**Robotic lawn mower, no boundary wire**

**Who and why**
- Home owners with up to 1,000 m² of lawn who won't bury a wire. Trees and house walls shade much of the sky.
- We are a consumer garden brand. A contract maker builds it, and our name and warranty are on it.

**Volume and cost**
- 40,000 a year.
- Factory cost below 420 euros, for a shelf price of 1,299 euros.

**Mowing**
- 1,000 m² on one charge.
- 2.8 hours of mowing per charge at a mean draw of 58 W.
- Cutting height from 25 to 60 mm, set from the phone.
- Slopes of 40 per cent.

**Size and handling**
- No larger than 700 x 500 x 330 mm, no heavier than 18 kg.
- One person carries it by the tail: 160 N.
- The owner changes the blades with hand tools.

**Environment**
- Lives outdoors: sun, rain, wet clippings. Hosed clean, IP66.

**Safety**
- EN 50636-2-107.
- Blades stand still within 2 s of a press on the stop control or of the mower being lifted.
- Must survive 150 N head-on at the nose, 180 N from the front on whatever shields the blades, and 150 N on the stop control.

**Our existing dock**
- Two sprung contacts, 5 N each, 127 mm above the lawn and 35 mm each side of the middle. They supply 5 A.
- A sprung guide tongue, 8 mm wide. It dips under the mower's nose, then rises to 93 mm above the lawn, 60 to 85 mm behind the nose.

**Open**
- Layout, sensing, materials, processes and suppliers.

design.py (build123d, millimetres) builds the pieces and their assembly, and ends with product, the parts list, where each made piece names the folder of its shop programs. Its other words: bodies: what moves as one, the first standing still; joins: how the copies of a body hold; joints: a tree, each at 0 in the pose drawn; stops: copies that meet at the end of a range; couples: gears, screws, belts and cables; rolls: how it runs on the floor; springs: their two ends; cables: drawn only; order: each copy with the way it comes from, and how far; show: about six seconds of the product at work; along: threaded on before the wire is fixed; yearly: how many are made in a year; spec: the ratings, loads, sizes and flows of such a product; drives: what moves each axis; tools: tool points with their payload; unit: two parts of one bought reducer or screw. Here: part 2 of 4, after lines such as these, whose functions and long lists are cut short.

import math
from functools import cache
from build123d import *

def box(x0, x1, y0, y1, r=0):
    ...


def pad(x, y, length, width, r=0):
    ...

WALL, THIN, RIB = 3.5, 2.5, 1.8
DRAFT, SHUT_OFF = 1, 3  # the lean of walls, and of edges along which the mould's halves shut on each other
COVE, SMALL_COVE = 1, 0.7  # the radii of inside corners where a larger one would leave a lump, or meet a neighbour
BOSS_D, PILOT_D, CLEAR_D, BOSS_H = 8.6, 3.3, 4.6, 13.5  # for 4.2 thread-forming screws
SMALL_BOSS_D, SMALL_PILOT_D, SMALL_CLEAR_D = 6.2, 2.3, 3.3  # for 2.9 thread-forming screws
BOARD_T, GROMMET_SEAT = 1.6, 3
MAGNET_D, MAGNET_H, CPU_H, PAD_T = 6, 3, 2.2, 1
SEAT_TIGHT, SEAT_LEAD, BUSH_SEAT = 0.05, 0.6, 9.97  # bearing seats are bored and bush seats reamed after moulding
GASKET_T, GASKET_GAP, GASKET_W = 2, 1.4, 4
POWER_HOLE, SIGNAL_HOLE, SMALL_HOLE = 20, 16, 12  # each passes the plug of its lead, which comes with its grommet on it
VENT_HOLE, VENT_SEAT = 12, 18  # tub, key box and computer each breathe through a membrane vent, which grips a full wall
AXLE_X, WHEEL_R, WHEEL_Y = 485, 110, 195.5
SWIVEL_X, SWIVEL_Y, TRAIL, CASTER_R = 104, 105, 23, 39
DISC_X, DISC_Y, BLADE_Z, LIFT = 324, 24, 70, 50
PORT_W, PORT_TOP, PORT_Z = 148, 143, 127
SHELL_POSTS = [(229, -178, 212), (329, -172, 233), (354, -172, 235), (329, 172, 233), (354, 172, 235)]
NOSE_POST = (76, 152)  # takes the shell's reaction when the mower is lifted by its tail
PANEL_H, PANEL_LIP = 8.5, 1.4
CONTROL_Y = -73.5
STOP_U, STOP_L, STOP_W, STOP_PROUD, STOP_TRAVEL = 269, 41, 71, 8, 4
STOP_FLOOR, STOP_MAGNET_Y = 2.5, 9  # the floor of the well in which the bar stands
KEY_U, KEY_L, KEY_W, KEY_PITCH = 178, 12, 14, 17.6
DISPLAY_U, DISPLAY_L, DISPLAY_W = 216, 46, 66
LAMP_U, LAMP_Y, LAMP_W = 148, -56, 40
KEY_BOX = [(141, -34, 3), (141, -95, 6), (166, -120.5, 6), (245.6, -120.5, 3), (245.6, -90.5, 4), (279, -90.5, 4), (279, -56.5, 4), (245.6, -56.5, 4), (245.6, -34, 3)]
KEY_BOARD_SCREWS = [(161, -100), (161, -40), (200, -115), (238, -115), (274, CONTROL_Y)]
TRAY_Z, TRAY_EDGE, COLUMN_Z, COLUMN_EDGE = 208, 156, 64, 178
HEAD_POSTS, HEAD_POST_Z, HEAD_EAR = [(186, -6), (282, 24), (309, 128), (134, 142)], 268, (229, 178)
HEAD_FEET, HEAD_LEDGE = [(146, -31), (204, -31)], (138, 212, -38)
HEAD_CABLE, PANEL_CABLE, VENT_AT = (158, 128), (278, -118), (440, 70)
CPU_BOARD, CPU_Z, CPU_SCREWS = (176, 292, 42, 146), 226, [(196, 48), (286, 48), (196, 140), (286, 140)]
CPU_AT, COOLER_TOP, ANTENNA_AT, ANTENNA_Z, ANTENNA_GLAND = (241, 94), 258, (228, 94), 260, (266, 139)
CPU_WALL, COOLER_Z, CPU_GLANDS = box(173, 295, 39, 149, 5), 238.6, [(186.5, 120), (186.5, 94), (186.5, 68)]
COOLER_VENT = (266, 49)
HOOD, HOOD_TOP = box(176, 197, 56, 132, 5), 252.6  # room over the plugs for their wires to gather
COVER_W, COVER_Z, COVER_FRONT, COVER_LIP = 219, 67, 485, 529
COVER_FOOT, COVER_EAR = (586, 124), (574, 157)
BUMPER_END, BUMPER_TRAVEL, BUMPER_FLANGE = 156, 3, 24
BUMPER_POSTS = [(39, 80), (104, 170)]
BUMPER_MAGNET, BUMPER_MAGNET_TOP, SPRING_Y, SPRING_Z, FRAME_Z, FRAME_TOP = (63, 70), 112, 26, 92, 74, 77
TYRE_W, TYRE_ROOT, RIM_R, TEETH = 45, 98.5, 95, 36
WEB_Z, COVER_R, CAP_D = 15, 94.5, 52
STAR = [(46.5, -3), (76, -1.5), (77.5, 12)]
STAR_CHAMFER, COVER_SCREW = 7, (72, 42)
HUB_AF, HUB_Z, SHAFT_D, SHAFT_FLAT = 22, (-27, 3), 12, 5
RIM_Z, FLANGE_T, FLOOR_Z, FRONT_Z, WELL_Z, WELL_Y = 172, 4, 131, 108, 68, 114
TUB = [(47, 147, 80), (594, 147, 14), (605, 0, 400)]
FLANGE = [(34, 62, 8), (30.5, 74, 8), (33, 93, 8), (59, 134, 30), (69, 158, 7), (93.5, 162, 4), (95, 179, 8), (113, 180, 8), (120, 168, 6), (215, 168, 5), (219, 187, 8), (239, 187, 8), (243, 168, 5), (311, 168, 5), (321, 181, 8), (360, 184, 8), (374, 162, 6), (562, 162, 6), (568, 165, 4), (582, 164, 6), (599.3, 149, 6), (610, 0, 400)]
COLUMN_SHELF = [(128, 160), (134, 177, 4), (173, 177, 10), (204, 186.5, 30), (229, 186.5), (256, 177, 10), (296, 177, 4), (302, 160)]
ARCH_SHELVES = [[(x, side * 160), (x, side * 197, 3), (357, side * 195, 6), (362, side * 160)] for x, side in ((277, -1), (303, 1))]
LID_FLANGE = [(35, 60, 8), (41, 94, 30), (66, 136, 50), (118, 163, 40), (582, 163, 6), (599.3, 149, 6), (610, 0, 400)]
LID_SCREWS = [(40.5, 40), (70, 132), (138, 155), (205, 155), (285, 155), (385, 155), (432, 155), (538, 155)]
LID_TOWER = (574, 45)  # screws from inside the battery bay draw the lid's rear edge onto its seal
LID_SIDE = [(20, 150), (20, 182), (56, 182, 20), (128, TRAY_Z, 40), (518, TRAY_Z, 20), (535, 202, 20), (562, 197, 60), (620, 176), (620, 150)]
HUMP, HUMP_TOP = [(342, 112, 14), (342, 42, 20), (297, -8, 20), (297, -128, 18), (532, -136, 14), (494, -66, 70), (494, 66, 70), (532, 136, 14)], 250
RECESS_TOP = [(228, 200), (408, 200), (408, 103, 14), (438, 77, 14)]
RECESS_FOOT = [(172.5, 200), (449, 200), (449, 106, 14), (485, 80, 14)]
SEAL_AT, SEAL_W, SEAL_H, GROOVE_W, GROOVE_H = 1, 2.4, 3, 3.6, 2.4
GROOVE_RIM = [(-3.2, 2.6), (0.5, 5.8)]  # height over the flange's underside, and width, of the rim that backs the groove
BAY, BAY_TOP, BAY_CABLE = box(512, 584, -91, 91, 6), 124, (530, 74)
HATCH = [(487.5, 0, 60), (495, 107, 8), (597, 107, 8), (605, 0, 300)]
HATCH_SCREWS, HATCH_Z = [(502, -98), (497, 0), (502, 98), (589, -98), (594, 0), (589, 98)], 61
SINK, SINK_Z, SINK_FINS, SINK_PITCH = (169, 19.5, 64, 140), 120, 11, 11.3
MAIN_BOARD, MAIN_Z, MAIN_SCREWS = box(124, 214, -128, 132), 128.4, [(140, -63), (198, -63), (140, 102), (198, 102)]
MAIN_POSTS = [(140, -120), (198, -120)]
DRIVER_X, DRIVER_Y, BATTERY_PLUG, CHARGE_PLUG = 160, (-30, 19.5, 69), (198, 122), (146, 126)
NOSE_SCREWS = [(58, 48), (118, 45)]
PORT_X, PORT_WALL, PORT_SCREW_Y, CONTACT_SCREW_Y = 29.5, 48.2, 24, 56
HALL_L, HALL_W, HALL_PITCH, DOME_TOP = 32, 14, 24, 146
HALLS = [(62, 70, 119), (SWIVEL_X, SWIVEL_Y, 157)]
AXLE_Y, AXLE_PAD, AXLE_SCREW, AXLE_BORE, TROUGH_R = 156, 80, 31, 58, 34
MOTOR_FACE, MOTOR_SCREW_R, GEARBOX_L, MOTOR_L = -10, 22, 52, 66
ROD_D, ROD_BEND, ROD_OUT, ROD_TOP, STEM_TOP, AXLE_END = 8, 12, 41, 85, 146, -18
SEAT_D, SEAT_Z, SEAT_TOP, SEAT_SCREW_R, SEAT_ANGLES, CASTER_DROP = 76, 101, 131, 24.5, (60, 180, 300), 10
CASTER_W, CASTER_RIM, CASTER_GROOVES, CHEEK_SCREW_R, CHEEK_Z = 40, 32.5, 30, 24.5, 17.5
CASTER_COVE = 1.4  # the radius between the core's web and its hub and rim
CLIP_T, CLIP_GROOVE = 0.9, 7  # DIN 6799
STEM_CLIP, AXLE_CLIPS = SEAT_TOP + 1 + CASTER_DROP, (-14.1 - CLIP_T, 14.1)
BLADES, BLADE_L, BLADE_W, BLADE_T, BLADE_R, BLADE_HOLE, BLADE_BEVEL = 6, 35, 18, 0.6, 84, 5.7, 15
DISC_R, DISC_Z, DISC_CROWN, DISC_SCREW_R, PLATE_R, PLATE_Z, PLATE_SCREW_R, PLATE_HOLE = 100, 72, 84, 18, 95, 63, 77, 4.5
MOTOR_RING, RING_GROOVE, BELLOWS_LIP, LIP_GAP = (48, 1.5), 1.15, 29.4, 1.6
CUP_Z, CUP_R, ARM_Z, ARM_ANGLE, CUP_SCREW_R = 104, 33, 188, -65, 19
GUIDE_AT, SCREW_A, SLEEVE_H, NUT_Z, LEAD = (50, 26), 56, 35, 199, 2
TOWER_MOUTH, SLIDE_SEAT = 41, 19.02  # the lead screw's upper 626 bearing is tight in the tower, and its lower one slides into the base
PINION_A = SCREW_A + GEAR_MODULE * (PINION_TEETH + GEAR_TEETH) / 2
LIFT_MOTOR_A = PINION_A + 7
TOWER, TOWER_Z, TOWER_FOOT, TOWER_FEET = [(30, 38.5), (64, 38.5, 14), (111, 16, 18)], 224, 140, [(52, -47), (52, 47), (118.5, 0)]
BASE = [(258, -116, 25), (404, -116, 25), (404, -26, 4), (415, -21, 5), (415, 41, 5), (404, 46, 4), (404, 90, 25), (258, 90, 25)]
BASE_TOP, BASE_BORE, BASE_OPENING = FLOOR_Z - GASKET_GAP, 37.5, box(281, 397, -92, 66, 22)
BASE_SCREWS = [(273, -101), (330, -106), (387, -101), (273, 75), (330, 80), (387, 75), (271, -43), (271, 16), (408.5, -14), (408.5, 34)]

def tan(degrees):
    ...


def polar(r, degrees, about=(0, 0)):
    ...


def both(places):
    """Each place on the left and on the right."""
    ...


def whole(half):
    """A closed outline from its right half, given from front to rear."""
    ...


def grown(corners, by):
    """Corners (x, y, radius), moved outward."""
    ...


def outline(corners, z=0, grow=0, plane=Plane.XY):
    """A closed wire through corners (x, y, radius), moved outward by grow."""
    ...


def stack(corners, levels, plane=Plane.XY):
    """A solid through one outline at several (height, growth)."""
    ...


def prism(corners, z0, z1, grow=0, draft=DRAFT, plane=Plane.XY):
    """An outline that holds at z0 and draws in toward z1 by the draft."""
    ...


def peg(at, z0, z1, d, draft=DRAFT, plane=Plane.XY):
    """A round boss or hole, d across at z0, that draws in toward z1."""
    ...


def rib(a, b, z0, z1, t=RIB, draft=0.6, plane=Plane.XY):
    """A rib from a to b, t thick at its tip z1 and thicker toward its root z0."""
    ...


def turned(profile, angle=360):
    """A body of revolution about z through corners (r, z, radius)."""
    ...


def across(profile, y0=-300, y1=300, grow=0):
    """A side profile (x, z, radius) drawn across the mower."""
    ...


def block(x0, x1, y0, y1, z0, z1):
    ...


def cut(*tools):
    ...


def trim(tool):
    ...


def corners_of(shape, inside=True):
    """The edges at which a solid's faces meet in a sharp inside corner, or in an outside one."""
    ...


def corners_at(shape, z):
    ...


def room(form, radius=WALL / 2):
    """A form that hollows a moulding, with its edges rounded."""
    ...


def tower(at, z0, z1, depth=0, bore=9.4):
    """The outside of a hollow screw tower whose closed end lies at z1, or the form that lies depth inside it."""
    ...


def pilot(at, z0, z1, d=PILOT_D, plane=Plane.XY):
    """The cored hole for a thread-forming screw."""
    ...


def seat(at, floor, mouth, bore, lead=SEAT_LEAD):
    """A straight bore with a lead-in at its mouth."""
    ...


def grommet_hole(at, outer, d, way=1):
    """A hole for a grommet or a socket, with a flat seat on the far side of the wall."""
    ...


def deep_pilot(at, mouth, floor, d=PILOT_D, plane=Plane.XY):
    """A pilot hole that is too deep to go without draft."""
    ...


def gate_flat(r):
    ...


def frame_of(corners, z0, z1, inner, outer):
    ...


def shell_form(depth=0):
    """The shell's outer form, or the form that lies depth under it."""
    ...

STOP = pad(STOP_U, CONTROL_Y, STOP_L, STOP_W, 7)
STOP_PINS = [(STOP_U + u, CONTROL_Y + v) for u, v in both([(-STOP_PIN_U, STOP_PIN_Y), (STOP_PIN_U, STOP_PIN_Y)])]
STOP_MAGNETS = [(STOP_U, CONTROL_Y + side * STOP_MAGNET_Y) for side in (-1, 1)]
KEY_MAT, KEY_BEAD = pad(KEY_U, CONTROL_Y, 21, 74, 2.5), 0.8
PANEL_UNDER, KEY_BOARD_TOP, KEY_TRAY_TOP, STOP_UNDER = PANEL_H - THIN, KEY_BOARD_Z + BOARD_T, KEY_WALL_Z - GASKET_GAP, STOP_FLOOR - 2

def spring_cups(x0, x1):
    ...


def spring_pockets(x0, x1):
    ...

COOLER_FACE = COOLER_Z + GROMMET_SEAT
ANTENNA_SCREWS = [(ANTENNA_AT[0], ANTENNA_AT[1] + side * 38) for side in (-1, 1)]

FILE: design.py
def cooler_pockets(grow=0):
    """They core out the block over the processor."""
    return [prism(pad(CPU_AT[0], CPU_AT[1] + y, 16, 4.4, 1.5), COOLER_FACE, COOLER_Z - 4.5 - grow, grow, 4) for y in (-4.75, 4.75)]


def cooler_hood(depth=0):
    return prism(HOOD, COOLER_Z + 1 - depth, HOOD_TOP - depth, GROMMET_SEAT - depth, 2)


def cooler_glands(grow=0):
    """The holes for the grommets and the vent open upward, which leads their cones in."""
    vent = peg(COOLER_VENT, COOLER_Z, COOLER_Z + WALL, VENT_HOLE + 2 * grow, -2)
    return [vent] + [peg(p, top - GROMMET_SEAT, top, d + 2 * grow, -2) for p, top, d in ((ANTENNA_GLAND, COOLER_FACE, SMALL_HOLE), *((p, HOOD_TOP, SIGNAL_HOLE) for p in CPU_GLANDS))]


def make_cooler():
    """Die-cast heat sink and lid of the computer; it also carries the antenna."""
    x0, x1, top, board = HOOD[1][0] + 7, CPU_SCREWS[-1][0], COOLER_FACE, CPU_Z + BOARD_T
    with BuildPart() as cooler:
        add([prism(CPU_WALL, COOLER_Z, top, 2.6, 1.5), cooler_hood()])
        add([peg(p, COOLER_Z + 1, board, 8.4, 3) for p in CPU_SCREWS] + [prism(pad(*CPU_AT, 22, 22, 2), COOLER_Z + 1, board + CPU_H + PAD_T, draft=3)])
        add([rib((x0, CPU_AT[1] + 9.5 * k), ({-4: COOLER_VENT[0] - 11, 4: ANTENNA_GLAND[0] - 11}.get(k, x1 + 2), CPU_AT[1] + 9.5 * k), top - 1, COOLER_TOP, 2.2, 2.2) for k in range(-4, 5)])
        add([peg(p, ANTENNA_Z, top - 1, 6.4, -2.2) for p in ANTENNA_SCREWS])
        fillet([edge for wire in cooler.faces().filter_by(Plane.XY).filter_by_position(Axis.Z, top - 0.01, top + 0.01)[0].inner_wires() for edge in wire.edges()], 0.6)
        add(peg(COOLER_VENT, COOLER_Z + WALL, top - 1, VENT_SEAT, -10))
        cut(*(peg(p, top, board, 3.3, -1.2) for p in CPU_SCREWS), *(peg(p, ANTENNA_Z - 9, ANTENNA_Z + 1, SMALL_PILOT_D - 0.1, -1.2) for p in ANTENNA_SCREWS))
        cut(*cooler_pockets(), cooler_hood(GROMMET_SEAT), *cooler_glands())
    return cooler.part


# ======== Controls, in the deck's plane
KEYS = [(KEY_U, CONTROL_Y + k * KEY_PITCH) for k in (-1.5, -0.5, 0.5, 1.5)]
STOP_ROOF, STOP_SKIRT = PANEL_H + STOP_PROUD - 2, STOP_FLOOR + STOP_TRAVEL
STOP_MAGNET_Z, STOP_WASHER = STOP_SKIRT + 0.2, 0.8


def stop_form(depth=0):
    top = PANEL_H + STOP_PROUD
    return stack(STOP, [(STOP_SKIRT - depth, -depth), (top - 3 - 0.4 * depth, -0.2 - depth), (top - depth, -3.2 - 0.4 * depth)])


def make_stop_bar():
    """Its skirt lands on the floor of the well."""
    with BuildPart() as bar:
        add(stop_form().cut(room(stop_form(2), COVE)))
        chamfer(bar.faces().sort_by(Axis.Z)[0].outer_wire().edges(), SMALL_COVE - 0.2)
        # guide pins inside the springs, with a screw and washer under the well; pockets for two magnets
        add([peg(p, STOP_ROOF + 1, STOP_UNDER, SMALL_BOSS_D, 0.55) for p in STOP_PINS] + [peg(p, STOP_ROOF + 1, STOP_MAGNET_Z, 9.4) for p in STOP_MAGNETS])
        fillet(corners_at(bar.part, STOP_ROOF), 0.5)
        cut(*(deep_pilot(p, STOP_UNDER, STOP_ROOF - 1, SMALL_PILOT_D) for p in STOP_PINS))
        cut(*(peg(p, STOP_FLOOR, STOP_MAGNET_Z + MAGNET_H, MAGNET_D + 0.1, 0) for p in STOP_MAGNETS), *(peg(p, STOP_MAGNET_Z, STOP_ROOF, 5) for p in STOP_MAGNETS))
    return bar.part


def make_keypad():
    """The key board presses the bead on its rim against the panel"""
    with BuildPart() as keypad:
        add(prism(KEY_MAT, KEY_BOARD_TOP, PANEL_UNDER))
        add(prism(KEY_MAT, PANEL_UNDER, PANEL_UNDER + KEY_BEAD, -0.4, 20).cut(prism(KEY_MAT, PANEL_UNDER, PANEL_UNDER + KEY_BEAD, -1.6, -20)))
        cut(prism(KEY_MAT, KEY_BOARD_TOP - 1, PANEL_UNDER - 1, -1.8))
        add([stack(pad(*p, KEY_L, KEY_W, 3), [(PANEL_UNDER - 0.5, 0), (PANEL_H + 0.7, -0.1), (PANEL_H + 1.5, -0.9)]) for p in KEYS])
        add([peg(p, PANEL_UNDER - 0.5, KEY_BOARD_TOP + 5.25, 4) for p in KEYS])
    return keypad.part


def make_lamp_lens():
    lamp = pad(LAMP_U, LAMP_Y, 7, LAMP_W, 3)
    with BuildPart() as lens:
        add([prism(lamp, PANEL_UNDER - 1.5, PANEL_UNDER, 1.3, 0), prism(lamp, PANEL_UNDER - 1, PANEL_H + 0.5, 0.05)])
        cut(prism(lamp, PANEL_UNDER - 2, PANEL_H - 1.3, -1.5))
    return lens.part


# ======== Chassis
SEAT_SCREWS = [polar(SEAT_SCREW_R, a, (SWIVEL_X, SWIVEL_Y)) for a in SEAT_ANGLES]
HALL_SCREWS = [(x, y + side * HALL_PITCH / 2, z) for x, y, z in HALLS for side in (-1, 1)]
AXLE_SCREWS = [(a * AXLE_SCREW, b * AXLE_SCREW) for a in (-1, 1) for b in (-1, 1)]
TOWER_POSTS = SHELL_POSTS + [(*HEAD_EAR, TRAY_Z)]
AXLE_KEYS = [(side * 24, 1.5 - AXLE_PAD / 2) for side in (-1, 1)]
AXLE_PLANES = [Plane((AXLE_X, side * AXLE_Y, WHEEL_R), (-side, 0, 0), (0, side, 0)) for side in (-1, 1)]
FLANGE_Z = RIM_Z - FLANGE_T
FROM_BELOW = [(p, WELL_Z) for p in HATCH_SCREWS] + [(p, FLOOR_Z) for p in BASE_SCREWS] + [(p, FRONT_Z) for p in both(NOSE_SCREWS + SEAT_SCREWS)]
CABLE_FORKS = [(250, -126), (350, -126), (250, 126), (350, 126)]


@cache
def tub_form(depth=0):
    """The tub's outer form, or the form that lies depth inside it."""
    floor = FLOOR_Z + depth
    body = prism(whole(TUB), RIM_Z + depth, WELL_Z + depth, depth * tan(DRAFT) - depth)
    recess = Solid.make_loft([outline(whole(RECESS_FOOT), 60 + depth, depth / 2), outline(whole(RECESS_TOP), floor, depth / 2)], ruled=True)
    trough = [(AXLE_X - TROUGH_R - 0.8, 150), (AXLE_X - TROUGH_R + 0.6, WHEEL_R - TROUGH_R, TROUGH_R - 1), (AXLE_X + TROUGH_R - 0.6, WHEEL_R - TROUGH_R, TROUGH_R - 1), (AXLE_X + TROUGH_R + 0.8, 150)]
    shelves = [prism(box(395, 630, side * WELL_Y, side * 220), floor, 50, depth, -DRAFT) for side in (-1, 1)]
    air = recess.fuse(*(s for shelf in shelves for s in shelf.cut(across(trough, grow=-depth)).solids()), block(0, 215, -220, 220, 40, FRONT_Z + depth))
    pockets = [prism(BAY, WELL_Z - 5, BAY_TOP + depth, depth + 0.6, 0.6), prism(pad(*SINK, 14), FRONT_Z - 5, SINK_Z - WALL + depth, depth)]
    pockets += [peg(p, FRONT_Z - 5, DOME_TOP + depth, 27 + 2 * depth) for p in both([(SWIVEL_X, SWIVEL_Y)])]
    # the magnets reach up into thin cupolas, close under their sensors
    thin, (x, y) = depth * THIN / WALL, BUMPER_MAGNET
    cupolas = [peg(p, DOME_TOP - 5, STEM_TOP + MAGNET_H + 2 + thin, 10.2 + 2 * thin) for p in both([(SWIVEL_X, SWIVEL_Y)])]
    cupolas += [prism(pad(x + BUMPER_TRAVEL / 2, side * y, 10.8 + BUMPER_TRAVEL, 10.8, 5.3), FRONT_Z - 5, BUMPER_MAGNET_TOP + 1 + thin, thin) for side in (-1, 1)]
    return body.cut(air).cut(*pockets).cut(*cupolas)


def hanging_posts(depth=0):
    """Hollow posts under the flange for the bumper, and under the floor for the rear cover."""
    return [tower(p, FLANGE_Z + 1, 87, depth, 7.4) for p in both(BUMPER_POSTS)] + [tower(p, FLOOR_Z + 1, 83, depth, 7.4) for p in both([COVER_FOOT])]


def axle_pad(plane):
    """Rimmed pad on the tub's side that takes an axle housing."""
    square = pad(0, 0, AXLE_PAD, AXLE_PAD, 8)
    rim = prism(square, -11, 0, -0.2, plane=plane).cut(prism(square, -12, 1, -3, -DRAFT, plane))
    keys = [prism(pad(*p, 3.6, 2.2), -1, 4.8, plane=plane) for p in AXLE_KEYS]
    return [rim, *keys, peg((0, 0), -11.5, 0, AXLE_BORE + 9, plane=plane), *(peg(p, -11.5, 0, BOSS_D, plane=plane) for p in AXLE_SCREWS)]


def axle_holes(plane):
    return [peg((0, 0), -16, 1, AXLE_BORE, -0.5, plane), *(pilot(p, -10.6, 1, plane=plane) for p in AXLE_SCREWS)]


def port_holes():
    return [peg((0, PORT_Z), 30, 54, SIGNAL_HOLE, 0, Plane.YZ), peg((0, PORT_Z), 30, PORT_WALL, SIGNAL_HOLE + 6, 0, Plane.YZ), *(pilot((y, PORT_Z), 30, 47.5, plane=Plane.YZ) for y in (-PORT_SCREW_Y, PORT_SCREW_Y))]


def make_tub():
    front, floor = FRONT_Z + WALL, FLOOR_Z + WALL
    with BuildPart() as tub:
        add(tub_form())
        # a rim backs the seal's groove and blends into wall and flange; it is faced off for the heads of the screws
        add([stack(whole(TUB), [(FLANGE_Z - 5.8, -0.5), *((FLANGE_Z + z, width) for z, width in GROOVE_RIM)]), prism(whole(TUB), FLANGE_Z, RIM_Z, 9, 0)])
        fillet(corners_of(tub.part), COVE)
        cut(prism(whole(TUB), 160, RIM_Z + 1, 12, 0).cut(prism(whole(FLANGE), 159, RIM_Z + 2, -0.3, 0)))
        cut(*(peg(p, FLANGE_Z, 160, 8.6, -DRAFT) for p in both(LID_SCREWS + [COVER_EAR, NOSE_POST])))
        add([prism(corners, FLANGE_Z, RIM_Z, draft=0) for corners in (whole(FLANGE), COLUMN_SHELF, *ARCH_SHELVES)])
        add([prism(box(AXLE_X - AXLE_PAD / 2, AXLE_X + AXLE_PAD / 2, side * 142.2, side * 146.6), FLOOR_Z + 1, WHEEL_R - AXLE_PAD / 2, draft=0.55) for side in (-1, 1)])
        add([s for plane in AXLE_PLANES for s in axle_pad(plane)])
        # gussets under the flange, ribs under the rear shelves
        ribs = [rib((x, 145), (x, 166 if x < 365 else 160), FLANGE_Z + 1, FLANGE_Z - 9) for x in (160, 184, 248, 266, 408, 558)]
        # ribs carry the shell's towers
        ribs += [rib((x, 145), (x, 183), FLANGE_Z + 1, FLANGE_Z - 12) for x in (221, 237)] + [rib((x, 145), (u, v), FLANGE_Z + 1, FLANGE_Z - 14) for x, u, v in ((303, 303, 168), (319, 319, 178), (335, 341.5, 181), (364, 364, 174))]
        ribs += [rib((292, 160), (364, 160), FLANGE_Z + 1, FLANGE_Z - 11)]
        ribs += [rib((x, WELL_Y - 1.5), (x, 145), FLOOR_Z + 1, FLOOR_Z - 10) for x in (530, 544, 560, 575)] + [rib((530, 133), (575, 133), FLOOR_Z + 1, FLOOR_Z - 9)]
        # webs tie the bumper's posts to the wall; a knee backs the front one, a fin keeps the frame down at the rear one
        (x, y), (u, v) = BUMPER_POSTS
        ribs += [rib((x, y), (x + 11.5, y), FLANGE_Z + 1, FRONT_Z, 2), rib((u, v), (u + 6, v - 27.5), FLANGE_Z + 1, FRONT_Z + 2, 1.6), rib((u, v - 7), (u, v + 7), FLANGE_Z + 1, FRAME_TOP + 0.2, 1.2)]
        ribs += [Solid.make_loft([outline(box(x, x + 18, y - 1, y + 1), FRONT_Z), outline(box(x, x + 6, y - 0.7, y + 0.7), FRAME_TOP + 2)], ruled=True)]
        ribs += [peg((568, 133), FLOOR_Z + 1, FLOOR_Z - 10, 9.6)]
        add(ribs + [r.mirror(Plane.XZ) for r in ribs])
        add(rib((232, -139), (402, -139), FLOOR_Z + 1, FLOOR_Z - 10, 2.2))
        cut(*(peg(p, FLOOR_Z - 10, FLOOR_Z, 6) for p in both([(568, 133)])), prism(box(146, 216, -150, -67), FRONT_Z - 1, FRONT_Z + 0.6))
        add([peg((y, PORT_Z), PORT_X + THIN, 49, BOSS_D, -DRAFT, Plane.YZ) for y in (-PORT_SCREW_Y, PORT_SCREW_Y)])
        cut(room(tub_form(WALL), COVE))
        add(hanging_posts() + [tower(p, RIM_Z - 1, p[2]) for p in TOWER_POSTS] + [tower(p, BAY_TOP + 1, RIM_Z) for p in both([LID_TOWER])])
        add([peg(p, 88, FRAME_TOP + 0.2, 9.6) for p in both(BUMPER_POSTS)] + [peg(p, 78, FRAME_Z - 0.2, 6.6, 0) for p in both(BUMPER_POSTS)] + [peg(p, COVER_Z + WALL, 84, BOSS_D, -DRAFT) for p in both([COVER_FOOT])])
        # bosses inside, blind toward the dry side
        add([peg(p, z + BOSS_H, z + 1, BOSS_D, -DRAFT) for p, z in FROM_BELOW] + [peg(p, SINK_Z + GASKET_GAP, front - 1, BOSS_D, -DRAFT) for p in MAIN_SCREWS])
        add([peg(p, p[2], p[2] - 9, SMALL_BOSS_D, -DRAFT) for p in both(HALL_SCREWS)] + [peg(p, MAIN_Z, front - 1, BOSS_D, -DRAFT) for p in MAIN_POSTS])
        add([rib((x - 5, y + side * 5), (x + 5, y + side * 5), floor - 1, floor + 12) for x, y in CABLE_FORKS for side in (-1, 1)])
        add([rib((x, -144.5), (x, 144.5), floor - 1, floor + 5) for x in (236,)] + [rib((232, y), (404, y), floor - 1, floor + 4) for y in (-115, 100)])
        cut(*hanging_posts(WALL), *(tower(p, FLANGE_Z, p[2], WALL) for p in TOWER_POSTS), *(peg(p, p[2] - 5, p[2] + 1, CLEAR_D, 0) for p in TOWER_POSTS))
        cut(*(deep_pilot(p, z, z + BOSS_H - 2) for p, z in FROM_BELOW), *(pilot(p, front - 1, 125) for p in MAIN_SCREWS), *(pilot(p, p[2] - 8.5, p[2] + 1, SMALL_PILOT_D) for p in both(HALL_SCREWS)))
        cut(*(deep_pilot(p, MAIN_Z, front) for p in MAIN_POSTS))
        cut(*(pilot(p, 70, 92) for p in both(BUMPER_POSTS)), *(pilot(p, 60, 83) for p in both([COVER_FOOT])), *(peg(p, 160, 175, CLEAR_D, 0) for p in both(LID_SCREWS + [COVER_EAR, NOSE_POST])))
        cut(*(tower(p, BAY_TOP, RIM_Z, WALL) for p in both([LID_TOWER])), *(peg(p, FLANGE_Z, RIM_Z + 1, CLEAR_D, 0) for p in both([LID_TOWER])))
        # openings, and the groove for the lid's seal
        cut(prism(BASE_OPENING, FLOOR_Z - 1, floor + 1, draft=0), prism(pad(*SINK, 14), SINK_Z - 5, SINK_Z + 1, -4.5, 0), *grommet_hole(BAY_CABLE, BAY_TOP, POWER_HOLE, -1))
        cut(*(s for plane in AXLE_PLANES for s in axle_holes(plane)), *port_holes())
        cut(frame_of(whole(TUB), RIM_Z - GROOVE_H, RIM_Z + 1, SEAL_AT - GROOVE_W / 2, SEAL_AT + GROOVE_W / 2))
    return tub.part


def make_lid_seal():
    with BuildPart() as seal:
        add(frame_of(whole(TUB), 0, SEAL_H, SEAL_AT - SEAL_W / 2, SEAL_AT + SEAL_W / 2))
        fillet(seal.edges().filter_by(Plane.XY), 0.8)
    return seal.part


@cache
def lid_form(depth=0):
    body = prism(whole(TUB), RIM_Z - depth, 215, -0.2 - depth, 3) & across(LID_SIDE, grow=-depth)
    return body.fuse(stack(HUMP, [(190, 1.5 - depth), (HUMP_TOP - 4 - 0.6 * depth, -7 - depth), (HUMP_TOP - depth, -11 - 0.5 * depth)]))


def make_lid():
    with BuildPart() as lid:
        add([lid_form(), prism(whole(LID_FLANGE), RIM_Z, RIM_Z + WALL, draft=0)])
        fillet(corners_of(lid.part), WALL / 2)
        cut(room(lid_form(WALL)))
        add([peg(p, RIM_Z + 9.5, RIM_Z + 1, BOSS_D, -DRAFT) for p in both(LID_SCREWS)])
        # blind bosses for the head and for the towers, and ribs under the roof
        add([peg(p, TRAY_Z - BOSS_H, TRAY_Z - 1, BOSS_D, -DRAFT) for p in HEAD_FEET] + [peg(p, RIM_Z, TRAY_Z, BOSS_D, -DRAFT) & lid_form(1) for p in both([LID_TOWER])])
        cut(*(deep_pilot(p, TRAY_Z, TRAY_Z - BOSS_H + 2) for p in HEAD_FEET), *(deep_pilot(p, RIM_Z, RIM_Z + 16) for p in both([LID_TOWER])))
        add([rib((x, -140), (x, 140), TRAY_Z - 2, TRAY_Z - 10) for x in (135, 190, 262)] + [rib((x, -122), (x, 122), HUMP_TOP - 2, HUMP_TOP - 10) & lid_form(1) for x in (412, 462)])
        cut(*(pilot(p, RIM_Z - 1, RIM_Z + 11) for p in both(LID_SCREWS)), *(peg(p, 170, 180, CLEAR_D, 0) for p in both([COVER_EAR])))
        cut(*grommet_hole(HEAD_CABLE, TRAY_Z, SIGNAL_HOLE), *grommet_hole(PANEL_CABLE, TRAY_Z, SIGNAL_HOLE), peg(VENT_AT, 230, 260, VENT_HOLE, 0))
    return lid.part


HATCH_TOP = WELL_Z - GASKET_GAP

def hatch_dish(depth=0):
    return stack(BAY, [(HATCH_Z + depth, -2.5 - depth / 2), (HATCH_TOP - 1 + depth, 1.5 - depth / 2)])


def make_battery_hatch():
    with BuildPart() as hatch:
        add([prism(whole(HATCH), HATCH_TOP, HATCH_TOP - WALL), hatch_dish()])
        add([peg(p, HATCH_TOP - 1, WELL_Z, 8, 0) for p in HATCH_SCREWS] + [rib((582, y), (600 - abs(y) / 14, y), HATCH_TOP - 1, HATCH_Z, 1.6) for y in range(-84, 85, 24)])
        # collars round the screws' heads, and a sunk field for the rating label
        add([peg(p, HATCH_TOP - 1, HATCH_Z, 12.6).cut(peg(p, HATCH_TOP - WALL, HATCH_Z, 9, -DRAFT)) for p in HATCH_SCREWS])
        cut(hatch_dish(WALL), prism(BAY, HATCH_Z - 1, HATCH_Z + 0.4, -9), *(peg(p, 55, 70, CLEAR_D, 0) for p in HATCH_SCREWS))
    return hatch.part


def gasket(corners, inner):
    with BuildPart() as ring:
        with BuildSketch():
            add(Face(outline(corners, grow=inner + GASKET_W)))
            add(Face(outline(corners, grow=inner)), mode=Mode.SUBTRACT)
        extrude(amount=GASKET_T)
    return ring.part


GASKETS = {"hatch": (BAY, 1), "sink": (pad(*SINK, 14), -2.5), "base": (BASE_OPENING, 1), "cooler": (CPU_WALL, -2), "key": (KEY_BOX, -1.6)}


def make_hatch_gasket():
    return gasket(*GASKETS["hatch"])


def make_sink_gasket():
    return gasket(*GASKETS["sink"])


def make_base_gasket():
    return gasket(*GASKETS["base"])


def make_cooler_gasket():
    return gasket(*GASKETS["cooler"])


def make_key_gasket():
    return gasket(*GASKETS["key"])


BATTERY_PAD = (56, 160, 5)


def make_battery_pad():
    with BuildPart() as cushion:
        with BuildSketch():
            RectangleRounded(*BATTERY_PAD[:2], 4)
        extrude(amount=BATTERY_PAD[2])
    return cushion.part


SINK_PLATE = SINK_Z + GASKET_GAP


def make_heat_sink():
    x, y = SINK[:2]
    (x0, y0), (x1, y1), top = MAIN_SCREWS[0], MAIN_SCREWS[-1], SINK_PLATE + WALL
    with BuildPart() as sink:
        add(prism(box(x0 - 7, x1 + 7, y0 - 6, y1 + 6, 6), SINK_PLATE, top, draft=1.5))
        add([rib((x - 25 + 3 * (abs(k) == 5), y + SINK_PITCH * k), (x + 25 - 3 * (abs(k) == 5), y + SINK_PITCH * k), SINK_PLATE + 1, FRONT_Z - 4, 2.2, 2.5) for k in range(-(SINK_FINS // 2), SINK_FINS // 2 + 1)])
        # stand-offs for the board, and a pedestal under each motor driver
        add([peg(p, top - 1, MAIN_Z, 9.4, 3) for p in MAIN_SCREWS] + [prism(pad(DRIVER_X, v, 11, 15, 1), top - 1, MAIN_Z - 0.8, draft=5) for v in DRIVER_Y])
        for z in (SINK_PLATE, top):
            fillet([edge for wire in sink.faces().filter_by(Plane.XY).filter_by_position(Axis.Z, z - 0.01, z + 0.01)[0].inner_wires() for edge in wire.edges()], 0.6)
        cut(*(peg(p, 110, 135, 4.6, 0) for p in MAIN_SCREWS))
    return sink.part


def nose_form(depth=0):
    body = Solid.make_loft([outline(box(51, 94, -38, 38, 5), 78 + depth, -depth), outline(box(49, 114, -42, 42, 5), FRONT_Z + depth, -depth)], ruled=True)
    return body.cut(Solid.make_loft([outline([(30, -7), (125, -13), (125, 13), (30, 7)], 70, depth), outline([(30, -4), (125, -9), (125, 9), (30, 4)], 97 + depth, depth)], ruled=True))


def make_dock_guide():
    """Its channel takes the dock's tongue; its front wall seats the bumper's springs."""
    with BuildPart() as guide:
        add([nose_form(), prism(box(47.5, 126, -63, 63, 6), FRONT_Z, FRONT_Z - WALL)])
        fillet(corners_of(guide.part), THIN / 2)
        add(spring_cups(51.5, 45) + [rib((107, y), (125, y), FRONT_Z - 1, FRONT_Z - 7) for y in (-27, -16, 16, 27)] + [rib((52, y), (96, y), FRONT_Z - 1, FRONT_Z - 10) for y in (-56, 56)])
        cut(room(nose_form(THIN), THIN / 2), *spring_pockets(49, 44), *(peg(p, 100, 110, CLEAR_D, 0) for p in both(NOSE_SCREWS)))
    return guide.part


def port_form(depth=0):
    mouth = pad(0, PORT_Z, PORT_W - 0.8, 2 * (PORT_TOP - PORT_Z) - 0.8, 9.6)
    return stack(mouth, [(10 - depth, 0.1 - 0.85 * depth), (20 - 0.3 * depth, -0.1 - 0.9 * depth), (PORT_X + THIN - depth, -5.4 - 0.7 * depth)], Plane.YZ)


def make_charging_port():
    with BuildPart() as port:
        add(port_form().cut(port_form(THIN)))
        trim(shell_form())
        add([peg((y, PORT_Z), PORT_X + 1, PORT_X + 11, SMALL_BOSS_D, DRAFT, Plane.YZ) for y in (-CONTACT_SCREW_Y, CONTACT_SCREW_Y)])
        # a raised frame round each contact
        for side in (-1, 1):
            frame = prism(pad(side * 49.5, PORT_Z, 37, 13.6, 3.6), PORT_X + 1, PORT_X - 3, plane=Plane.YZ) & port_form(THIN / 2)
            add(frame.cut(prism(pad(side * 48.6, PORT_Z, 32, 10.2, 2), PORT_X, PORT_X - 4, 0, -DRAFT, Plane.YZ)))
        cut(*(pilot((y, PORT_Z), 25, 45, SMALL_PILOT_D, Plane.YZ) for y in (-CONTACT_SCREW_Y, CONTACT_SCREW_Y)), *(peg((y, PORT_Z), 25, 35, CLEAR_D, 0, Plane.YZ) for y in (-PORT_SCREW_Y, PORT_SCREW_Y)))
        cut(peg((0, PORT_Z), 25, 35, 10.5, 0, Plane.YZ), *(prism(pad(y, PORT_Z, 2, 9), 28, 35, draft=0, plane=Plane.YZ) for y in (-62.7, 62.7)))
    return port.part


CONTACT_T, CONTACT_W, CONTACT_R, CONTACT_TAIL, CONTACT_RISE, CONTACT_ANGLE = 0.5, 8, 1.5, 12, 8, 60
CONTACT_BASE, CONTACT_TIP, CONTACT_HOLE = (-14, 7), 5, 3.2


def make_contact():
    """A strip screwed down at its origin: its nose rises toward the dock, its tail passes back through the port."""
    run = CONTACT_RISE / tan(CONTACT_ANGLE)
    x0, x1, t, r = *CONTACT_BASE, CONTACT_T, CONTACT_R
    shift = t * tan(CONTACT_ANGLE / 2)
    lower = [(x1 - t, -CONTACT_TAIL), (x1 - t, 0, r), (x0, 0, r + t), (x0 - run, CONTACT_RISE, r), (x0 - run - CONTACT_TIP, CONTACT_RISE)]
    upper = [(x0 - run - CONTACT_TIP, CONTACT_RISE + t), (x0 - run + shift, CONTACT_RISE + t, r + t), (x0 + shift, t, r), (x1, t, r + t), (x1, -CONTACT_TAIL)]
    with BuildPart() as contact:
        add(across(lower + upper, -CONTACT_W / 2, CONTACT_W / 2))
        Cylinder(CONTACT_HOLE / 2, 4, mode=Mode.SUBTRACT)
    return contact.part


def bare_board(corners, holes, windows=()):
    """A board with its holes (x, y, diameter) and windows, underside on z = 0."""
    with BuildPart() as board:
        with BuildSketch():
            add(Face(outline(corners)))
            for x, y, d in holes:
                with Locations((x, y)):
                    Circle(d / 2, mode=Mode.SUBTRACT)
            for window in windows:
                add(Face(outline(window)), mode=Mode.SUBTRACT)
        extrude(amount=BOARD_T, dir=(0, 0, 1))
    return board.part


DISPLAY_WINDOW = pad(DISPLAY_U + 1, CONTROL_Y, 7, 16, 1)  # passes the display's plug
BOARDS = {"main": (MAIN_BOARD, [(*p, 4.5) for p in MAIN_SCREWS + MAIN_POSTS], []),
          "computing": (box(*CPU_BOARD), [(*p, 3.2) for p in CPU_SCREWS], []),
          "key": (grown(KEY_BOX, -1), [(*p, 3.2) for p in KEY_BOARD_SCREWS], [DISPLAY_WINDOW]),
          "hall": (pad(0, 0, HALL_W, HALL_L), [(0, side * HALL_PITCH / 2, 3.2) for side in (-1, 1)], [])}


def make_main_board():
    corners, holes, _ = BOARDS["main"]
    legs = [(x + side * pitch / 2, y, d) for (x, y), pitch, d in ((BATTERY_PLUG, 7.2, 4.5), (CHARGE_PLUG, 3.96, 1.7)) for side in (-1, 1)]
    return bare_board(corners, holes + legs)


def make_computing_board():
    return bare_board(*BOARDS["computing"])


def make_key_board():
    return bare_board(*BOARDS["key"])


def make_hall_board():
    return bare_board(*BOARDS["hall"])


# ======== Drive wheels, outward along z
MOTOR_SCREWS = [polar(MOTOR_SCREW_R, a) for a in (45, 135, 225, 315)]
COVER_SCREWS = [polar(COVER_SCREW[0], COVER_SCREW[1] + 72 * k) for k in range(5)]
HUB_BORE = (SHAFT_D + 0.06, SHAFT_FLAT + 0.03)
CAP_LEG_R, CAP_LEG_W, CAP_LEGS, CAP_CATCH = CAP_D / 2 + 1.1, 6.4, (6, 150, 258), WEB_Z - WALL - 4


AXLE_SEAT = ((0, 0), 0, MOTOR_FACE, 28 - SEAT_TIGHT, 2)  # place, floor, mouth, bore, lead-in


def axle_notches(grow=0, draft=DRAFT):
    return [prism(pad(x, y - 1, 4, 4.6), -1, 5 + grow, grow, draft) for x, y in AXLE_KEYS]


def make_axle_housing():
    """Holds the gear motor, a 6001 bearing and a 12 x 22 x 7 lip seal; a 60 x 2 O-ring seals it to the tub."""
    square = pad(0, 0, AXLE_PAD, AXLE_PAD, 8)
    with BuildPart() as housing:
        add(prism(square, 0, 11))
        cut(prism(square, 12, WALL, -THIN))
        add([peg((0, 0), 1, MOTOR_FACE, AXLE_BORE - 0.4), peg((0, 0), 1, 11, 28)])
        cut(peg((0, 0), MOTOR_FACE - 1, 0, AXLE_BORE - 5.4).cut(peg((0, 0), 1, MOTOR_FACE - 2, 34.4)))
        fillet(corners_of(housing.part).filter_by(lambda edge: edge.length < math.pi * (AXLE_BORE - 2)), THIN / 2)
        add([peg(p, 1, MOTOR_FACE, 11.4) for p in MOTOR_SCREWS] + [rib(polar(16, a), polar(27, a), 1, MOTOR_FACE + 1) for a in (0, 90, 180, 270)])
        add([rib(polar(13, a), polar(38.5, a), 1, 10) for a in (0, 90, 180, 270)])
        # two notches take the tub's keys
        add([prism(pad(x, y + 1, 7.6, 4.6), 1, 7) for x, y in AXLE_KEYS])
        cut(*axle_notches())
        cut(seat(*AXLE_SEAT), peg((0, 0), -1, 12, 20, 0), peg((0, 0), WALL, 12, 21.92, -0.55), peg((0, 0), 11, 10.4, 23.2, 45))
        cut(turned([(29.8, -1), (32.6, -1), (32.6, 1.5, 0.4), (29.8, 1.5, 0.4)]))
        cut(*(peg(p, WALL + 1, MOTOR_FACE - 1, 4.3, -0.6) for p in MOTOR_SCREWS), *(peg(p, -1, 5, CLEAR_D, 0) for p in AXLE_SCREWS))
    return housing.part


def flatted(d, flat, z0, z1):
    """A round with one flat, that far from its axis toward +x."""
    return peg((0, 0), z0, z1, d, 0).cut(block(flat, d, -d, d, min(z0, z1) - 1, max(z0, z1) + 1))


def hexagon(af):
    return [polar(af / math.sqrt(3), 60 * k) + (1,) for k in range(6)]


def make_wheel_hub():
    with BuildPart() as hub:
        add(prism(hexagon(HUB_AF), *HUB_Z, draft=0))
        cut(flatted(*HUB_BORE, HUB_Z[0] - 1, HUB_Z[1] + 1))
    return hub.part


RIM_LOW, RIM_HIGH = -20.5, 20.5


@cache
def rim_form():
    """The outside of the wheel's rim, with the ribs that key the tyre."""
    keys = [rib(polar(RIM_R - 2, a), polar(RIM_R + 0.4, a), RIM_HIGH, RIM_LOW + 2, 2.5) for a in range(0, 360, 30)]
    return peg((0, 0), RIM_HIGH, RIM_LOW, 2 * RIM_R - 0.6, 0.7).fuse(*keys)


def cap_slot(angle):
    return prism(box(CAP_LEG_R - 2.6, CAP_LEG_R + 0.1, -3.5, 3.5), 5, 20, draft=0).rotate(Axis.Z, angle)


def make_wheel():
    under = WEB_Z - WALL
    with BuildPart() as wheel:
        add(rim_form())
        cut(peg((0, 0), WEB_Z, RIM_HIGH + 1, 2 * RIM_R - 6.8, -2), peg((0, 0), under, RIM_LOW - 1, 2 * RIM_R - 8, -0.7))
        add(peg((0, 0), under + 1, HUB_Z[0] + 2, 31.4, 0.7))
        add(turned([(53.7, under + 1), (56.3, under + 1), (55.9, -6), (54.1, -6)]))
        fillet(corners_of(wheel.part).filter_by(GeomType.CIRCLE).filter_by_position(Axis.Z, under - 1, WEB_Z + 1), 1.5)
        add([rib(polar(14.5, a), polar(RIM_R - 2.6, a), under + 1, -12) for a in range(24, 384, 36)])
        add([prism(box(CAP_LEG_R - 0.2, CAP_LEG_R + 2.2, -3.4, 3.4), under + 1, CAP_CATCH).rotate(Axis.Z, a) for a in CAP_LEGS])
        cut(prism(hexagon(HUB_AF + 0.1), HUB_Z[1], HUB_Z[0], draft=-0.5), peg((0, 0), HUB_Z[1] + WALL, WEB_Z + 1, 24, -2), peg((0, 0), 0, 10, 6.6, 0))
        cut(*(peg(p, 10, 16, SMALL_CLEAR_D, 0) for p in COVER_SCREWS), *(cap_slot(a) for a in CAP_LEGS))
    return wheel.part


def make_tyre():
    half, root = TYRE_W / 2, TYRE_ROOT - 0.6
    flanks = prism([(root - 1, -6), (WHEEL_R, -2), (WHEEL_R, 2), (root - 1, 6)], -30, 30, draft=0)
    crests = across([(root - 1, -9), (WHEEL_R - 0.02, -5, 0.6), (WHEEL_R - 0.02, 5, 0.6), (105.5, 7.5), (105.5, 11.5), (WHEEL_R - 0.02, 14, 0.6), (WHEEL_R - 0.02, half - 1.5, 0.6), (root - 1, half - 0.2)], -10, 10)
    tooth = flanks & crests
    with BuildPart() as tyre:
        add(turned([(RIM_R - 2.5, -half), (TYRE_ROOT - 0.3, -half, 1), (TYRE_ROOT, 0), (TYRE_ROOT - 0.3, half, 1), (RIM_R - 0.2, half), (RIM_R - 0.3, RIM_HIGH), (RIM_R - 2.5, RIM_HIGH - 1)]))
        cut(rim_form())
        with PolarLocations(0, TEETH // 2):
            add([tooth, tooth.mirror(Plane.XY).rotate(Axis.Z, 360 / TEETH)])
    return tyre.part


def star(grow=0):
    points = [polar(r, a + 72 * k) + (radius,) for k in range(5) for (r, a), radius in zip(STAR, (11, 2.5, 3))]
    return stack(points, [(WEB_Z - 1, grow - 0.7), (WEB_Z + 11, grow + STAR_CHAMFER + 1.1)])


def make_wheel_cover():
    with BuildPart() as cover:
        add(turned([(30, 22.8), (78, 22.5, 120), (COVER_R - 1.7, RIM_HIGH), (COVER_R, RIM_HIGH), (COVER_R - 0.2, 22.4), (78, 24.6, 120), (30, 25)]))
        add(star(2.6) & peg((0, 0), WEB_Z, 23.2, 2 * COVER_R - 8, 0))
        fillet(corners_of(cover.part), 1.1)
        add([peg(p, 23.5, WEB_Z, SMALL_BOSS_D) for p in COVER_SCREWS])
        cut(star(), gate_flat(COVER_R).rotate(Axis.Z, 90), *(pilot(p, WEB_Z - 1, 22.6, SMALL_PILOT_D) for p in COVER_SCREWS))
    return cover.part


def cap_leg_form(inner, foot, grow=0):
    """A snap leg's flanks draw in toward its barb."""
    return stack(box(inner, CAP_D / 2 + 5, -CAP_LEG_W / 2, CAP_LEG_W / 2), [(z, grow + (z - WEB_Z) * tan(SHUT_OFF)) for z in (foot, WEB_Z + 3)])


def make_wheel_cap():
    r, under = CAP_D / 2, CAP_CATCH
    leg = across([(r - 0.9, WEB_Z + 3), (r - 0.5, under - 3), (r + 0.6, under - 3), (CAP_LEG_R + 0.65, under - 0.5), (CAP_LEG_R + 0.65, under - 0.1), (CAP_LEG_R, under - 0.1), (r + 1.02, WEB_Z), (r + 0.5, WEB_Z + 3)], -4, 4)
    leg &= cap_leg_form(r - 5, under - 4)
    with BuildPart() as cap:
        add(turned([(0, 27), (r - 3, 27, 1), (r + 0.5, 23, 1), (r + 1, WEB_Z), (r - 1, WEB_Z), (r - 1.5, 22.3), (r - 3.9, 25), (0, 25)]))
        add([leg.rotate(Axis.Z, a) for a in CAP_LEGS])
    return cap.part


# ======== Casters: the wheel about its own axis, the rod's side toward +z
CHEEK_SCREWS = [polar(CHEEK_SCREW_R, a) for a in (90, 210, 330)]
ROD_CORNERS = [(TRAIL, AXLE_END, CASTER_R), (TRAIL, ROD_OUT, CASTER_R), (0, ROD_OUT, ROD_TOP), (0, 0, ROD_TOP), (0, 0, STEM_TOP)]


def make_caster_rod():
    with BuildPart() as rod:
        with BuildLine() as path:
            FilletPolyline(*ROD_CORNERS, radius=ROD_BEND)
        with BuildSketch(Plane(ROD_CORNERS[0], z_dir=(0, 1, 0))):
            Circle(ROD_D / 2)
        sweep(path=path.wire())
        chamfer(rod.faces().filter_by(GeomType.PLANE).edges(), 0.5)
        groove = lambda z: turned([(CLIP_GROOVE / 2, z - 0.025), (6, z - 0.025), (6, z + CLIP_T + 0.025), (CLIP_GROOVE / 2, z + CLIP_T + 0.025)])
        cut(groove(STEM_CLIP), *(Location((TRAIL, 0, CASTER_R), (-90, 0, 0)) * groove(z) for z in AXLE_CLIPS))
    return rod.part


def bush_bores(at, z0, z1):
    """One bore that takes a flanged bush at each end."""
    return [seat(at, (z0 + z1) / 2, end, BUSH_SEAT) for end in (z0, z1)]


def make_caster_seat():
    r, under = SEAT_D / 2, FRONT_Z - WALL
    with BuildPart() as flange:
        add(turned([(0, SEAT_Z), (8, SEAT_Z), (8.1, under), (30, under), (30.1, SEAT_Z + 1), (32, SEAT_Z + 1), (32.1, under), (r - 2.2, under), (r - 2.1, SEAT_Z + 1), (r - 0.1, SEAT_Z + 1), (r, FRONT_Z), (8.4, FRONT_Z), (8, SEAT_TOP), (0, SEAT_TOP)]))
        add([rib(polar(7.5, a), polar(31, a), under + 1, SEAT_Z + 0.5) for a in range(30, 390, 60)])
        add([rib(polar(7.5, a), polar(12.8, a), FRONT_Z - 1, FRONT_Z + 10) for a in (30, 150, 270)])
        cut(*bush_bores((0, 0), SEAT_Z, SEAT_TOP), *(peg(polar(SEAT_SCREW_R, a), 100, 110, CLEAR_D, 0) for a in SEAT_ANGLES))
    return flange.part


def caster_rim():
    return turned([(0, -CHEEK_Z), (CASTER_RIM - 0.3, -CHEEK_Z), (CASTER_RIM, 0), (CASTER_RIM - 0.3, CHEEK_Z), (0, CHEEK_Z)])


CASTER_SEATS = [((0, 0), side * 7, side * 14, 22 - SEAT_TIGHT) for side in (-1, 1)]


def make_caster_core():
    """Its hub takes two 608 bearings."""
    with BuildPart() as core:
        add(caster_rim())
        for side in (-1, 1):
            cut(turned([(14, side * 1.5, CASTER_COVE), (CASTER_RIM - 2.8, side * 1.5, CASTER_COVE), (CASTER_RIM - 2.4, side * 19), (0, side * 19), (0, side * 14), (13.8, side * 14)]))
            cut(peg((0, 0), 0, side * 8, 19.6, -DRAFT))
        cut(*(seat(*place) for place in CASTER_SEATS), *(peg(p, -3, 3, SMALL_CLEAR_D, 0) for p in CHEEK_SCREWS))
    return core.part


def make_caster_tyre():
    half = CASTER_W / 2

    def barrel(sink):
        crown = Edge.make_three_point_arc((CASTER_R - 3.2 - sink, 0, -half + 2.5), (CASTER_R - sink, 0, 0), (CASTER_R - 3.2 - sink, 0, half - 2.5))
        side = Wire.make_polygon([crown @ 1, (CASTER_RIM + 1 - sink, 0, half), (CASTER_RIM - 0.3 - sink, 0, half), (CASTER_RIM - 0.3 - sink, 0, CHEEK_Z), (CASTER_RIM - 1 - sink, 0, 0), (CASTER_RIM - 0.3 - sink, 0, -CHEEK_Z), (CASTER_RIM - 0.3 - sink, 0, -half), (CASTER_RIM + 1 - sink, 0, -half), crown @ 0], close=False)
        return Solid.revolve(Face(Wire([crown, *side.edges()])), 360, Axis.Z)
    with BuildPart() as tyre:
        add(barrel(0))
        cut(caster_rim())
        bottom = Edge.make_three_point_arc((CASTER_R - 2.7, -0.9, -17), (CASTER_R - 1, -0.9, 0), (CASTER_R - 2.7, -0.9, 17))
        groove = Solid.extrude(Face(Wire([bottom, *Wire.make_polygon([bottom @ 1, (42, -0.9, 17), (42, -0.9, -17), bottom @ 0], close=False).edges()])), (0, 1.8, 0))
        with PolarLocations(0, CASTER_GROOVES, 360 / CASTER_GROOVES / 4 + 6):
            cut(groove)
    return tyre.part


def cheek_disc():
    r, z = CASTER_RIM - 0.5, CHEEK_Z
    return turned([(0, z + 6), (18.3, z + 6, 0.8), (19, z + 2.5), (r - 0.2, z + 2.5, 0.8), (r, z), (16.8, z), (16.5, z + 3.8), (0, z + 3.8)]).cut(gate_flat(r))


def make_caster_cheek():
    """The closed cheek."""
    with BuildPart() as cheek:
        add([cheek_disc(), *(peg(p, CHEEK_Z + 1, 1.5, SMALL_BOSS_D + 0.4) for p in CHEEK_SCREWS)])
        cut(*(deep_pilot(p, 1.5, CHEEK_Z - 1, SMALL_PILOT_D) for p in CHEEK_SCREWS), *(peg(p, CHEEK_Z + 2.1, CHEEK_Z + 3, 9.5, 0) for p in CHEEK_SCREWS))
    return cheek.part


def make_caster_shield():
    """The cheek that the rod passes through."""
    with BuildPart() as cheek:
        add([cheek_disc(), *(peg(p, CHEEK_Z + 1, 1.5, 9.8) for p in CHEEK_SCREWS)])
        chamfer(cheek.edges().group_by(Axis.Z)[0], 0.8)
        cut(peg((0, 0), 15, 25, ROD_D + 1, 0), *(peg(p, 3.5, 25, 6.2, -DRAFT) for p in CHEEK_SCREWS), *(peg(p, 0, 5, SMALL_CLEAR_D, 0) for p in CHEEK_SCREWS))
    return cheek.part


# ======== Cutter and its lift, about the disc's axis
AT_DISC = Location((DISC_X, DISC_Y, 0))
AT_ARM = Location((DISC_X, DISC_Y, 0), (0, 0, ARM_ANGLE))
GUIDES = both([GUIDE_AT])
LIFT_MOTOR_SCREWS = [polar(15.5, a, (LIFT_MOTOR_A, 0)) for a in (0, 120, 240)]
NUT_SCREWS = [(SCREW_A, -8), (SCREW_A, 8)]
CUP_SCREWS, DECK_SCREWS = ([polar(CUP_SCREW_R, start + 90 * k) for k in range(4)] for start in (0, 45))  # the motor's own, and the deck guard's
DISC_SCREWS = [polar(DISC_SCREW_R, a) for a in (60, 180, 300)]
PLATE_SCREWS = [polar(PLATE_SCREW_R, a) for a in (30, 150, 270)]
BLADE_ANGLES = [360 * k / BLADES for k in range(BLADES)]
SOCKET_TOP, BOSS_FACE, PLATE_SEAT = ARM_Z - LIFT - 1, BLADE_Z + 0.5, PLATE_Z + THIN


def on_arm(spot):
    return tuple((AT_ARM * Location(spot)).position)[:len(spot)]


BASE_SEAT, TOWER_SEAT = (on_arm((SCREW_A, 0)), SOCKET_TOP - 6, SOCKET_TOP, SLIDE_SEAT), ((SCREW_A, 0), TOWER_Z + 3, TOWER_Z - 3, 19 - SEAT_TIGHT)


def make_cutter_base():
    """Closes the tub's floor; it carries the guide rods, the lead screw's lower 626 bearing and the tower."""
    centre, screw = (DISC_X, DISC_Y), on_arm((SCREW_A, 0))
    with BuildPart() as base:
        add(prism(BASE, BASE_TOP, BASE_TOP - WALL))
        add([peg(p, BASE_TOP - 1, FLOOR_Z, 8, 0) for p in BASE_SCREWS] + [peg(on_arm(p), TOWER_FOOT, BASE_TOP - 1, BOSS_D, -DRAFT) for p in TOWER_FEET])
        add([peg(on_arm(p), BASE_TOP - 1, SOCKET_TOP, 14) for p in GUIDES] + [peg(screw, BASE_TOP - 1, SOCKET_TOP, 25)])
        add([rib((x, -86), (x, -52), BASE_TOP - 1, BASE_TOP + 4) for x in (300, 322)])
        cut(peg(centre, 120, 140, 2 * BASE_BORE, 0), *(peg(p, 120, 135, CLEAR_D, 0) for p in BASE_SCREWS), *(pilot(on_arm(p), BASE_TOP - 0.6, 145) for p in TOWER_FEET))
        cut(*(seat(on_arm(p), BASE_TOP - 0.6, SOCKET_TOP, 7.9) for p in GUIDES), seat(*BASE_SEAT), peg(screw, BASE_TOP, 140, 15.5, 0))
    return base.part


def tower_form(depth=0):
    return prism(whole(TOWER), TOWER_Z + WALL - depth, TOWER_FOOT - depth, -depth, -DRAFT)


def tower_mouth():
    low, high = TOWER_FOOT - 1, TOWER_Z + 40
    return across([(0, low), *((TOWER_MOUTH + (z - TOWER_Z) * tan(SHUT_OFF), z) for z in (low, high)), (0, high)])


def make_lift_tower():
    top = TOWER_Z + WALL
    with BuildPart() as lift_tower:
        add([tower_form(), *(prism(pad(x - 4 * (not y), y * 0.92, 11 + 8 * (not y), 11 + 8 * bool(y), 5), TOWER_FOOT, TOWER_FOOT + WALL) for x, y in TOWER_FEET)])
        cut(room(tower_form(WALL), COVE), tower_mouth())
        # blind sockets that hold the rods' upper ends and the lead screw's upper 626 bearing, seat for the gear motor
        add([peg(p, top - 1, top + 6, 14) for p in GUIDES] + [peg((SCREW_A, 0), TOWER_Z + 1, TOWER_Z - 3, 25), peg((SCREW_A, 0), top - 1, top + 2.5, 25)])
        fillet(corners_at(lift_tower.part, top) + corners_at(lift_tower.part, TOWER_Z), SMALL_COVE)
        cut(*(peg(p, TOWER_Z - 1, top + 3.5, 8.05, 0) for p in GUIDES), seat(*TOWER_SEAT), peg((SCREW_A, 0), TOWER_Z, top + 3, 15.5, 0))
        cut(*(peg(p, TOWER_Z, TOWER_Z + 0.6, 9.2, 45) for p in GUIDES))
        cut(peg((PINION_A, 0), TOWER_Z, top, 12.3, 0), *(peg(p, TOWER_Z, top, 3.4, 0) for p in LIFT_MOTOR_SCREWS), *(peg(p, 135, 145, CLEAR_D, 0) for p in TOWER_FEET))
    return lift_tower.part


def cup_form(depth=0):
    return peg((0, 0), ARM_Z + WALL + depth, CUP_Z + depth, 2 * (CUP_R - depth), 0.55)


def make_motor_cup():
    (a, b), top = GUIDE_AT, ARM_Z + WALL
    with BuildPart() as cup:
        add([cup_form(), prism(whole([(8, 30), (a + 8, b + 8, 8), (SCREW_A + 11.5, 7, 6)]), ARM_Z, top)])
        fillet(corners_at(cup.part, ARM_Z), COVE)
        add([peg(p, top - 1, ARM_Z + SLEEVE_H, 15.6) for p in GUIDES] + [peg((SCREW_A, 0), top - 1, NUT_Z, 15), *(peg(p, top - 1, NUT_Z, SMALL_BOSS_D) for p in NUT_SCREWS)])
        # a collar and tall webs carry a knock on the deck guard into the sleeves
        steps = across([(2, top - 2), (50, top - 2), (50, ARM_Z + 32), (42, ARM_Z + 32), (23, ARM_Z + 22), (22, ARM_Z + 13), (2.2, ARM_Z + 13)])
        add(peg((0, 0), top - 1, ARM_Z + 26, 2 * CUP_R - 0.1, 0.6) & steps)
        add(rib((a - 8, 1 - b), (a - 8, b - 1), top - 1, ARM_Z + 26, 2))
        for side in (-1, 1):
            add([rib((23, side * 21), (a - 6, side * (b - 1)), top - 1, ARM_Z + 33, 2.2) & steps, rib((29.5, side * 9), (a - 8, side * 9), top - 1, ARM_Z + 24, 2)])
            add([rib((a - 8, side * 6), (SCREW_A - 2, side * 6), top - 1, NUT_Z - 0.5, 2.2), rib((a, side * (b - 6)), (SCREW_A - 1, side * 10), top - 1, NUT_Z - 1, 2)])
        pockets = cup.faces().filter_by(Plane.XY).filter_by_position(Axis.Z, top - 0.1, top + 0.1).filter_by_position(Axis.X, CUP_R, a)
        fillet(pockets.filter_by_position(Axis.Y, 4 - b, b - 4).edges(), SMALL_COVE)
        cut(room(cup_form(WALL), SMALL_COVE), peg((0, 0), top, ARM_Z + 34, 2 * (CUP_R - WALL) - 0.07, -0.55))
        cut(*(s for p in GUIDES for s in bush_bores(p, ARM_Z, ARM_Z + SLEEVE_H)), peg((SCREW_A, 0), ARM_Z - 1, 205, 10.3, -0.6), *(pilot(p, NUT_Z - 8, 205, SMALL_PILOT_D) for p in NUT_SCREWS))
        cut(peg((0, 0), 100, 110, 22.2, 0), *(peg(p, 100, 110, 4.5, 0) for p in CUP_SCREWS + DECK_SCREWS))
        # a groove for the O-ring under the motor, and a rebate in which the deck guard squeezes the bellows' lip
        bore, floor = MOTOR_RING[0] / 2, CUP_Z + WALL
        cut(turned(box(bore - 0.3, bore + 1.8, floor - RING_GROOVE, floor + 1, 0.3)), turned(box(BELLOWS_LIP - 0.2, CUP_R + 1, CUP_Z - 1, CUP_Z + LIP_GAP, 0.4)))
    return cup.part


# Six webs 22 wide open from 2.6 to 10.9 each over the lift, so they bend and don't stretch
BELLOWS_FOLDS, BELLOWS_R, BELLOWS_Z, BELLOWS_T, BELLOWS_GAP = 3, (35, 57), (106.6, 122), 1.2, 0.9
BEAD_R, BEAD_H = BASE_BORE - 2, 1.5


def bellows_line(outward):
    """The folds from the cup's lip up to the base's: their inner face at 0, their outer face at 1."""
    (low, high), last, line = BELLOWS_Z, 2 * BELLOWS_FOLDS, []
    for k in range(last + 1):
        thick = outward if k % 2 else 1 - outward
        r, half = BELLOWS_R[k % 2] + BELLOWS_T * (outward - k % 2), BELLOWS_GAP / 2 + BELLOWS_T * thick
        line += [(r, low + (high - low) * k / last + side * half, 0.3 + 0.7 * thick if 0 < k < last else 0) for side in (-1, 1)]
    return line[1:-1]


def make_bellows():
    """Its lip is squeezed by a fifth under the cup, and its bead snaps tight into the base."""
    under, neck, lip = BASE_TOP - WALL, BASE_BORE + 0.3, CUP_Z + LIP_GAP / 0.8
    inside = [(BELLOWS_LIP, CUP_Z), (BELLOWS_LIP, lip), (CUP_R - 0.4, lip), *bellows_line(0), (BEAD_R, under - 1), (BEAD_R, BASE_TOP + BEAD_H)]
    bead = [(BASE_BORE + 1, BASE_TOP + BEAD_H), (BASE_BORE + 2, BASE_TOP), (neck, BASE_TOP), (neck, under), (BASE_BORE + 3, under), (BASE_BORE + 3, under - 1.2), (BEAD_R + 1, under - 1.2)]
    outside = [*bead, *bellows_line(1)[::-1], (BELLOWS_R[0] + 1, CUP_Z)]
    with BuildPart() as bellows:
        add(turned(inside + outside))
    return bellows.part


def make_bellows_ring():
    """Pushed into the bellows' bead, it locks that in the base, and takes the cup when the deck is knocked aside"""
    low, top, bore = BASE_TOP - WALL - 0.5, BASE_TOP + BEAD_H, CUP_R + 0.6
    with BuildPart() as ring:
        add(turned([(bore, low), (BEAD_R - 0.4, low), (BEAD_R + 0.1, low + 1), (BEAD_R + 0.15, top), (BASE_BORE + 1, top), (BASE_BORE + 1, top + 1.6), (bore + 0.6, top + 1.6), (bore + 0.1, top + 1)]))
    return ring.part
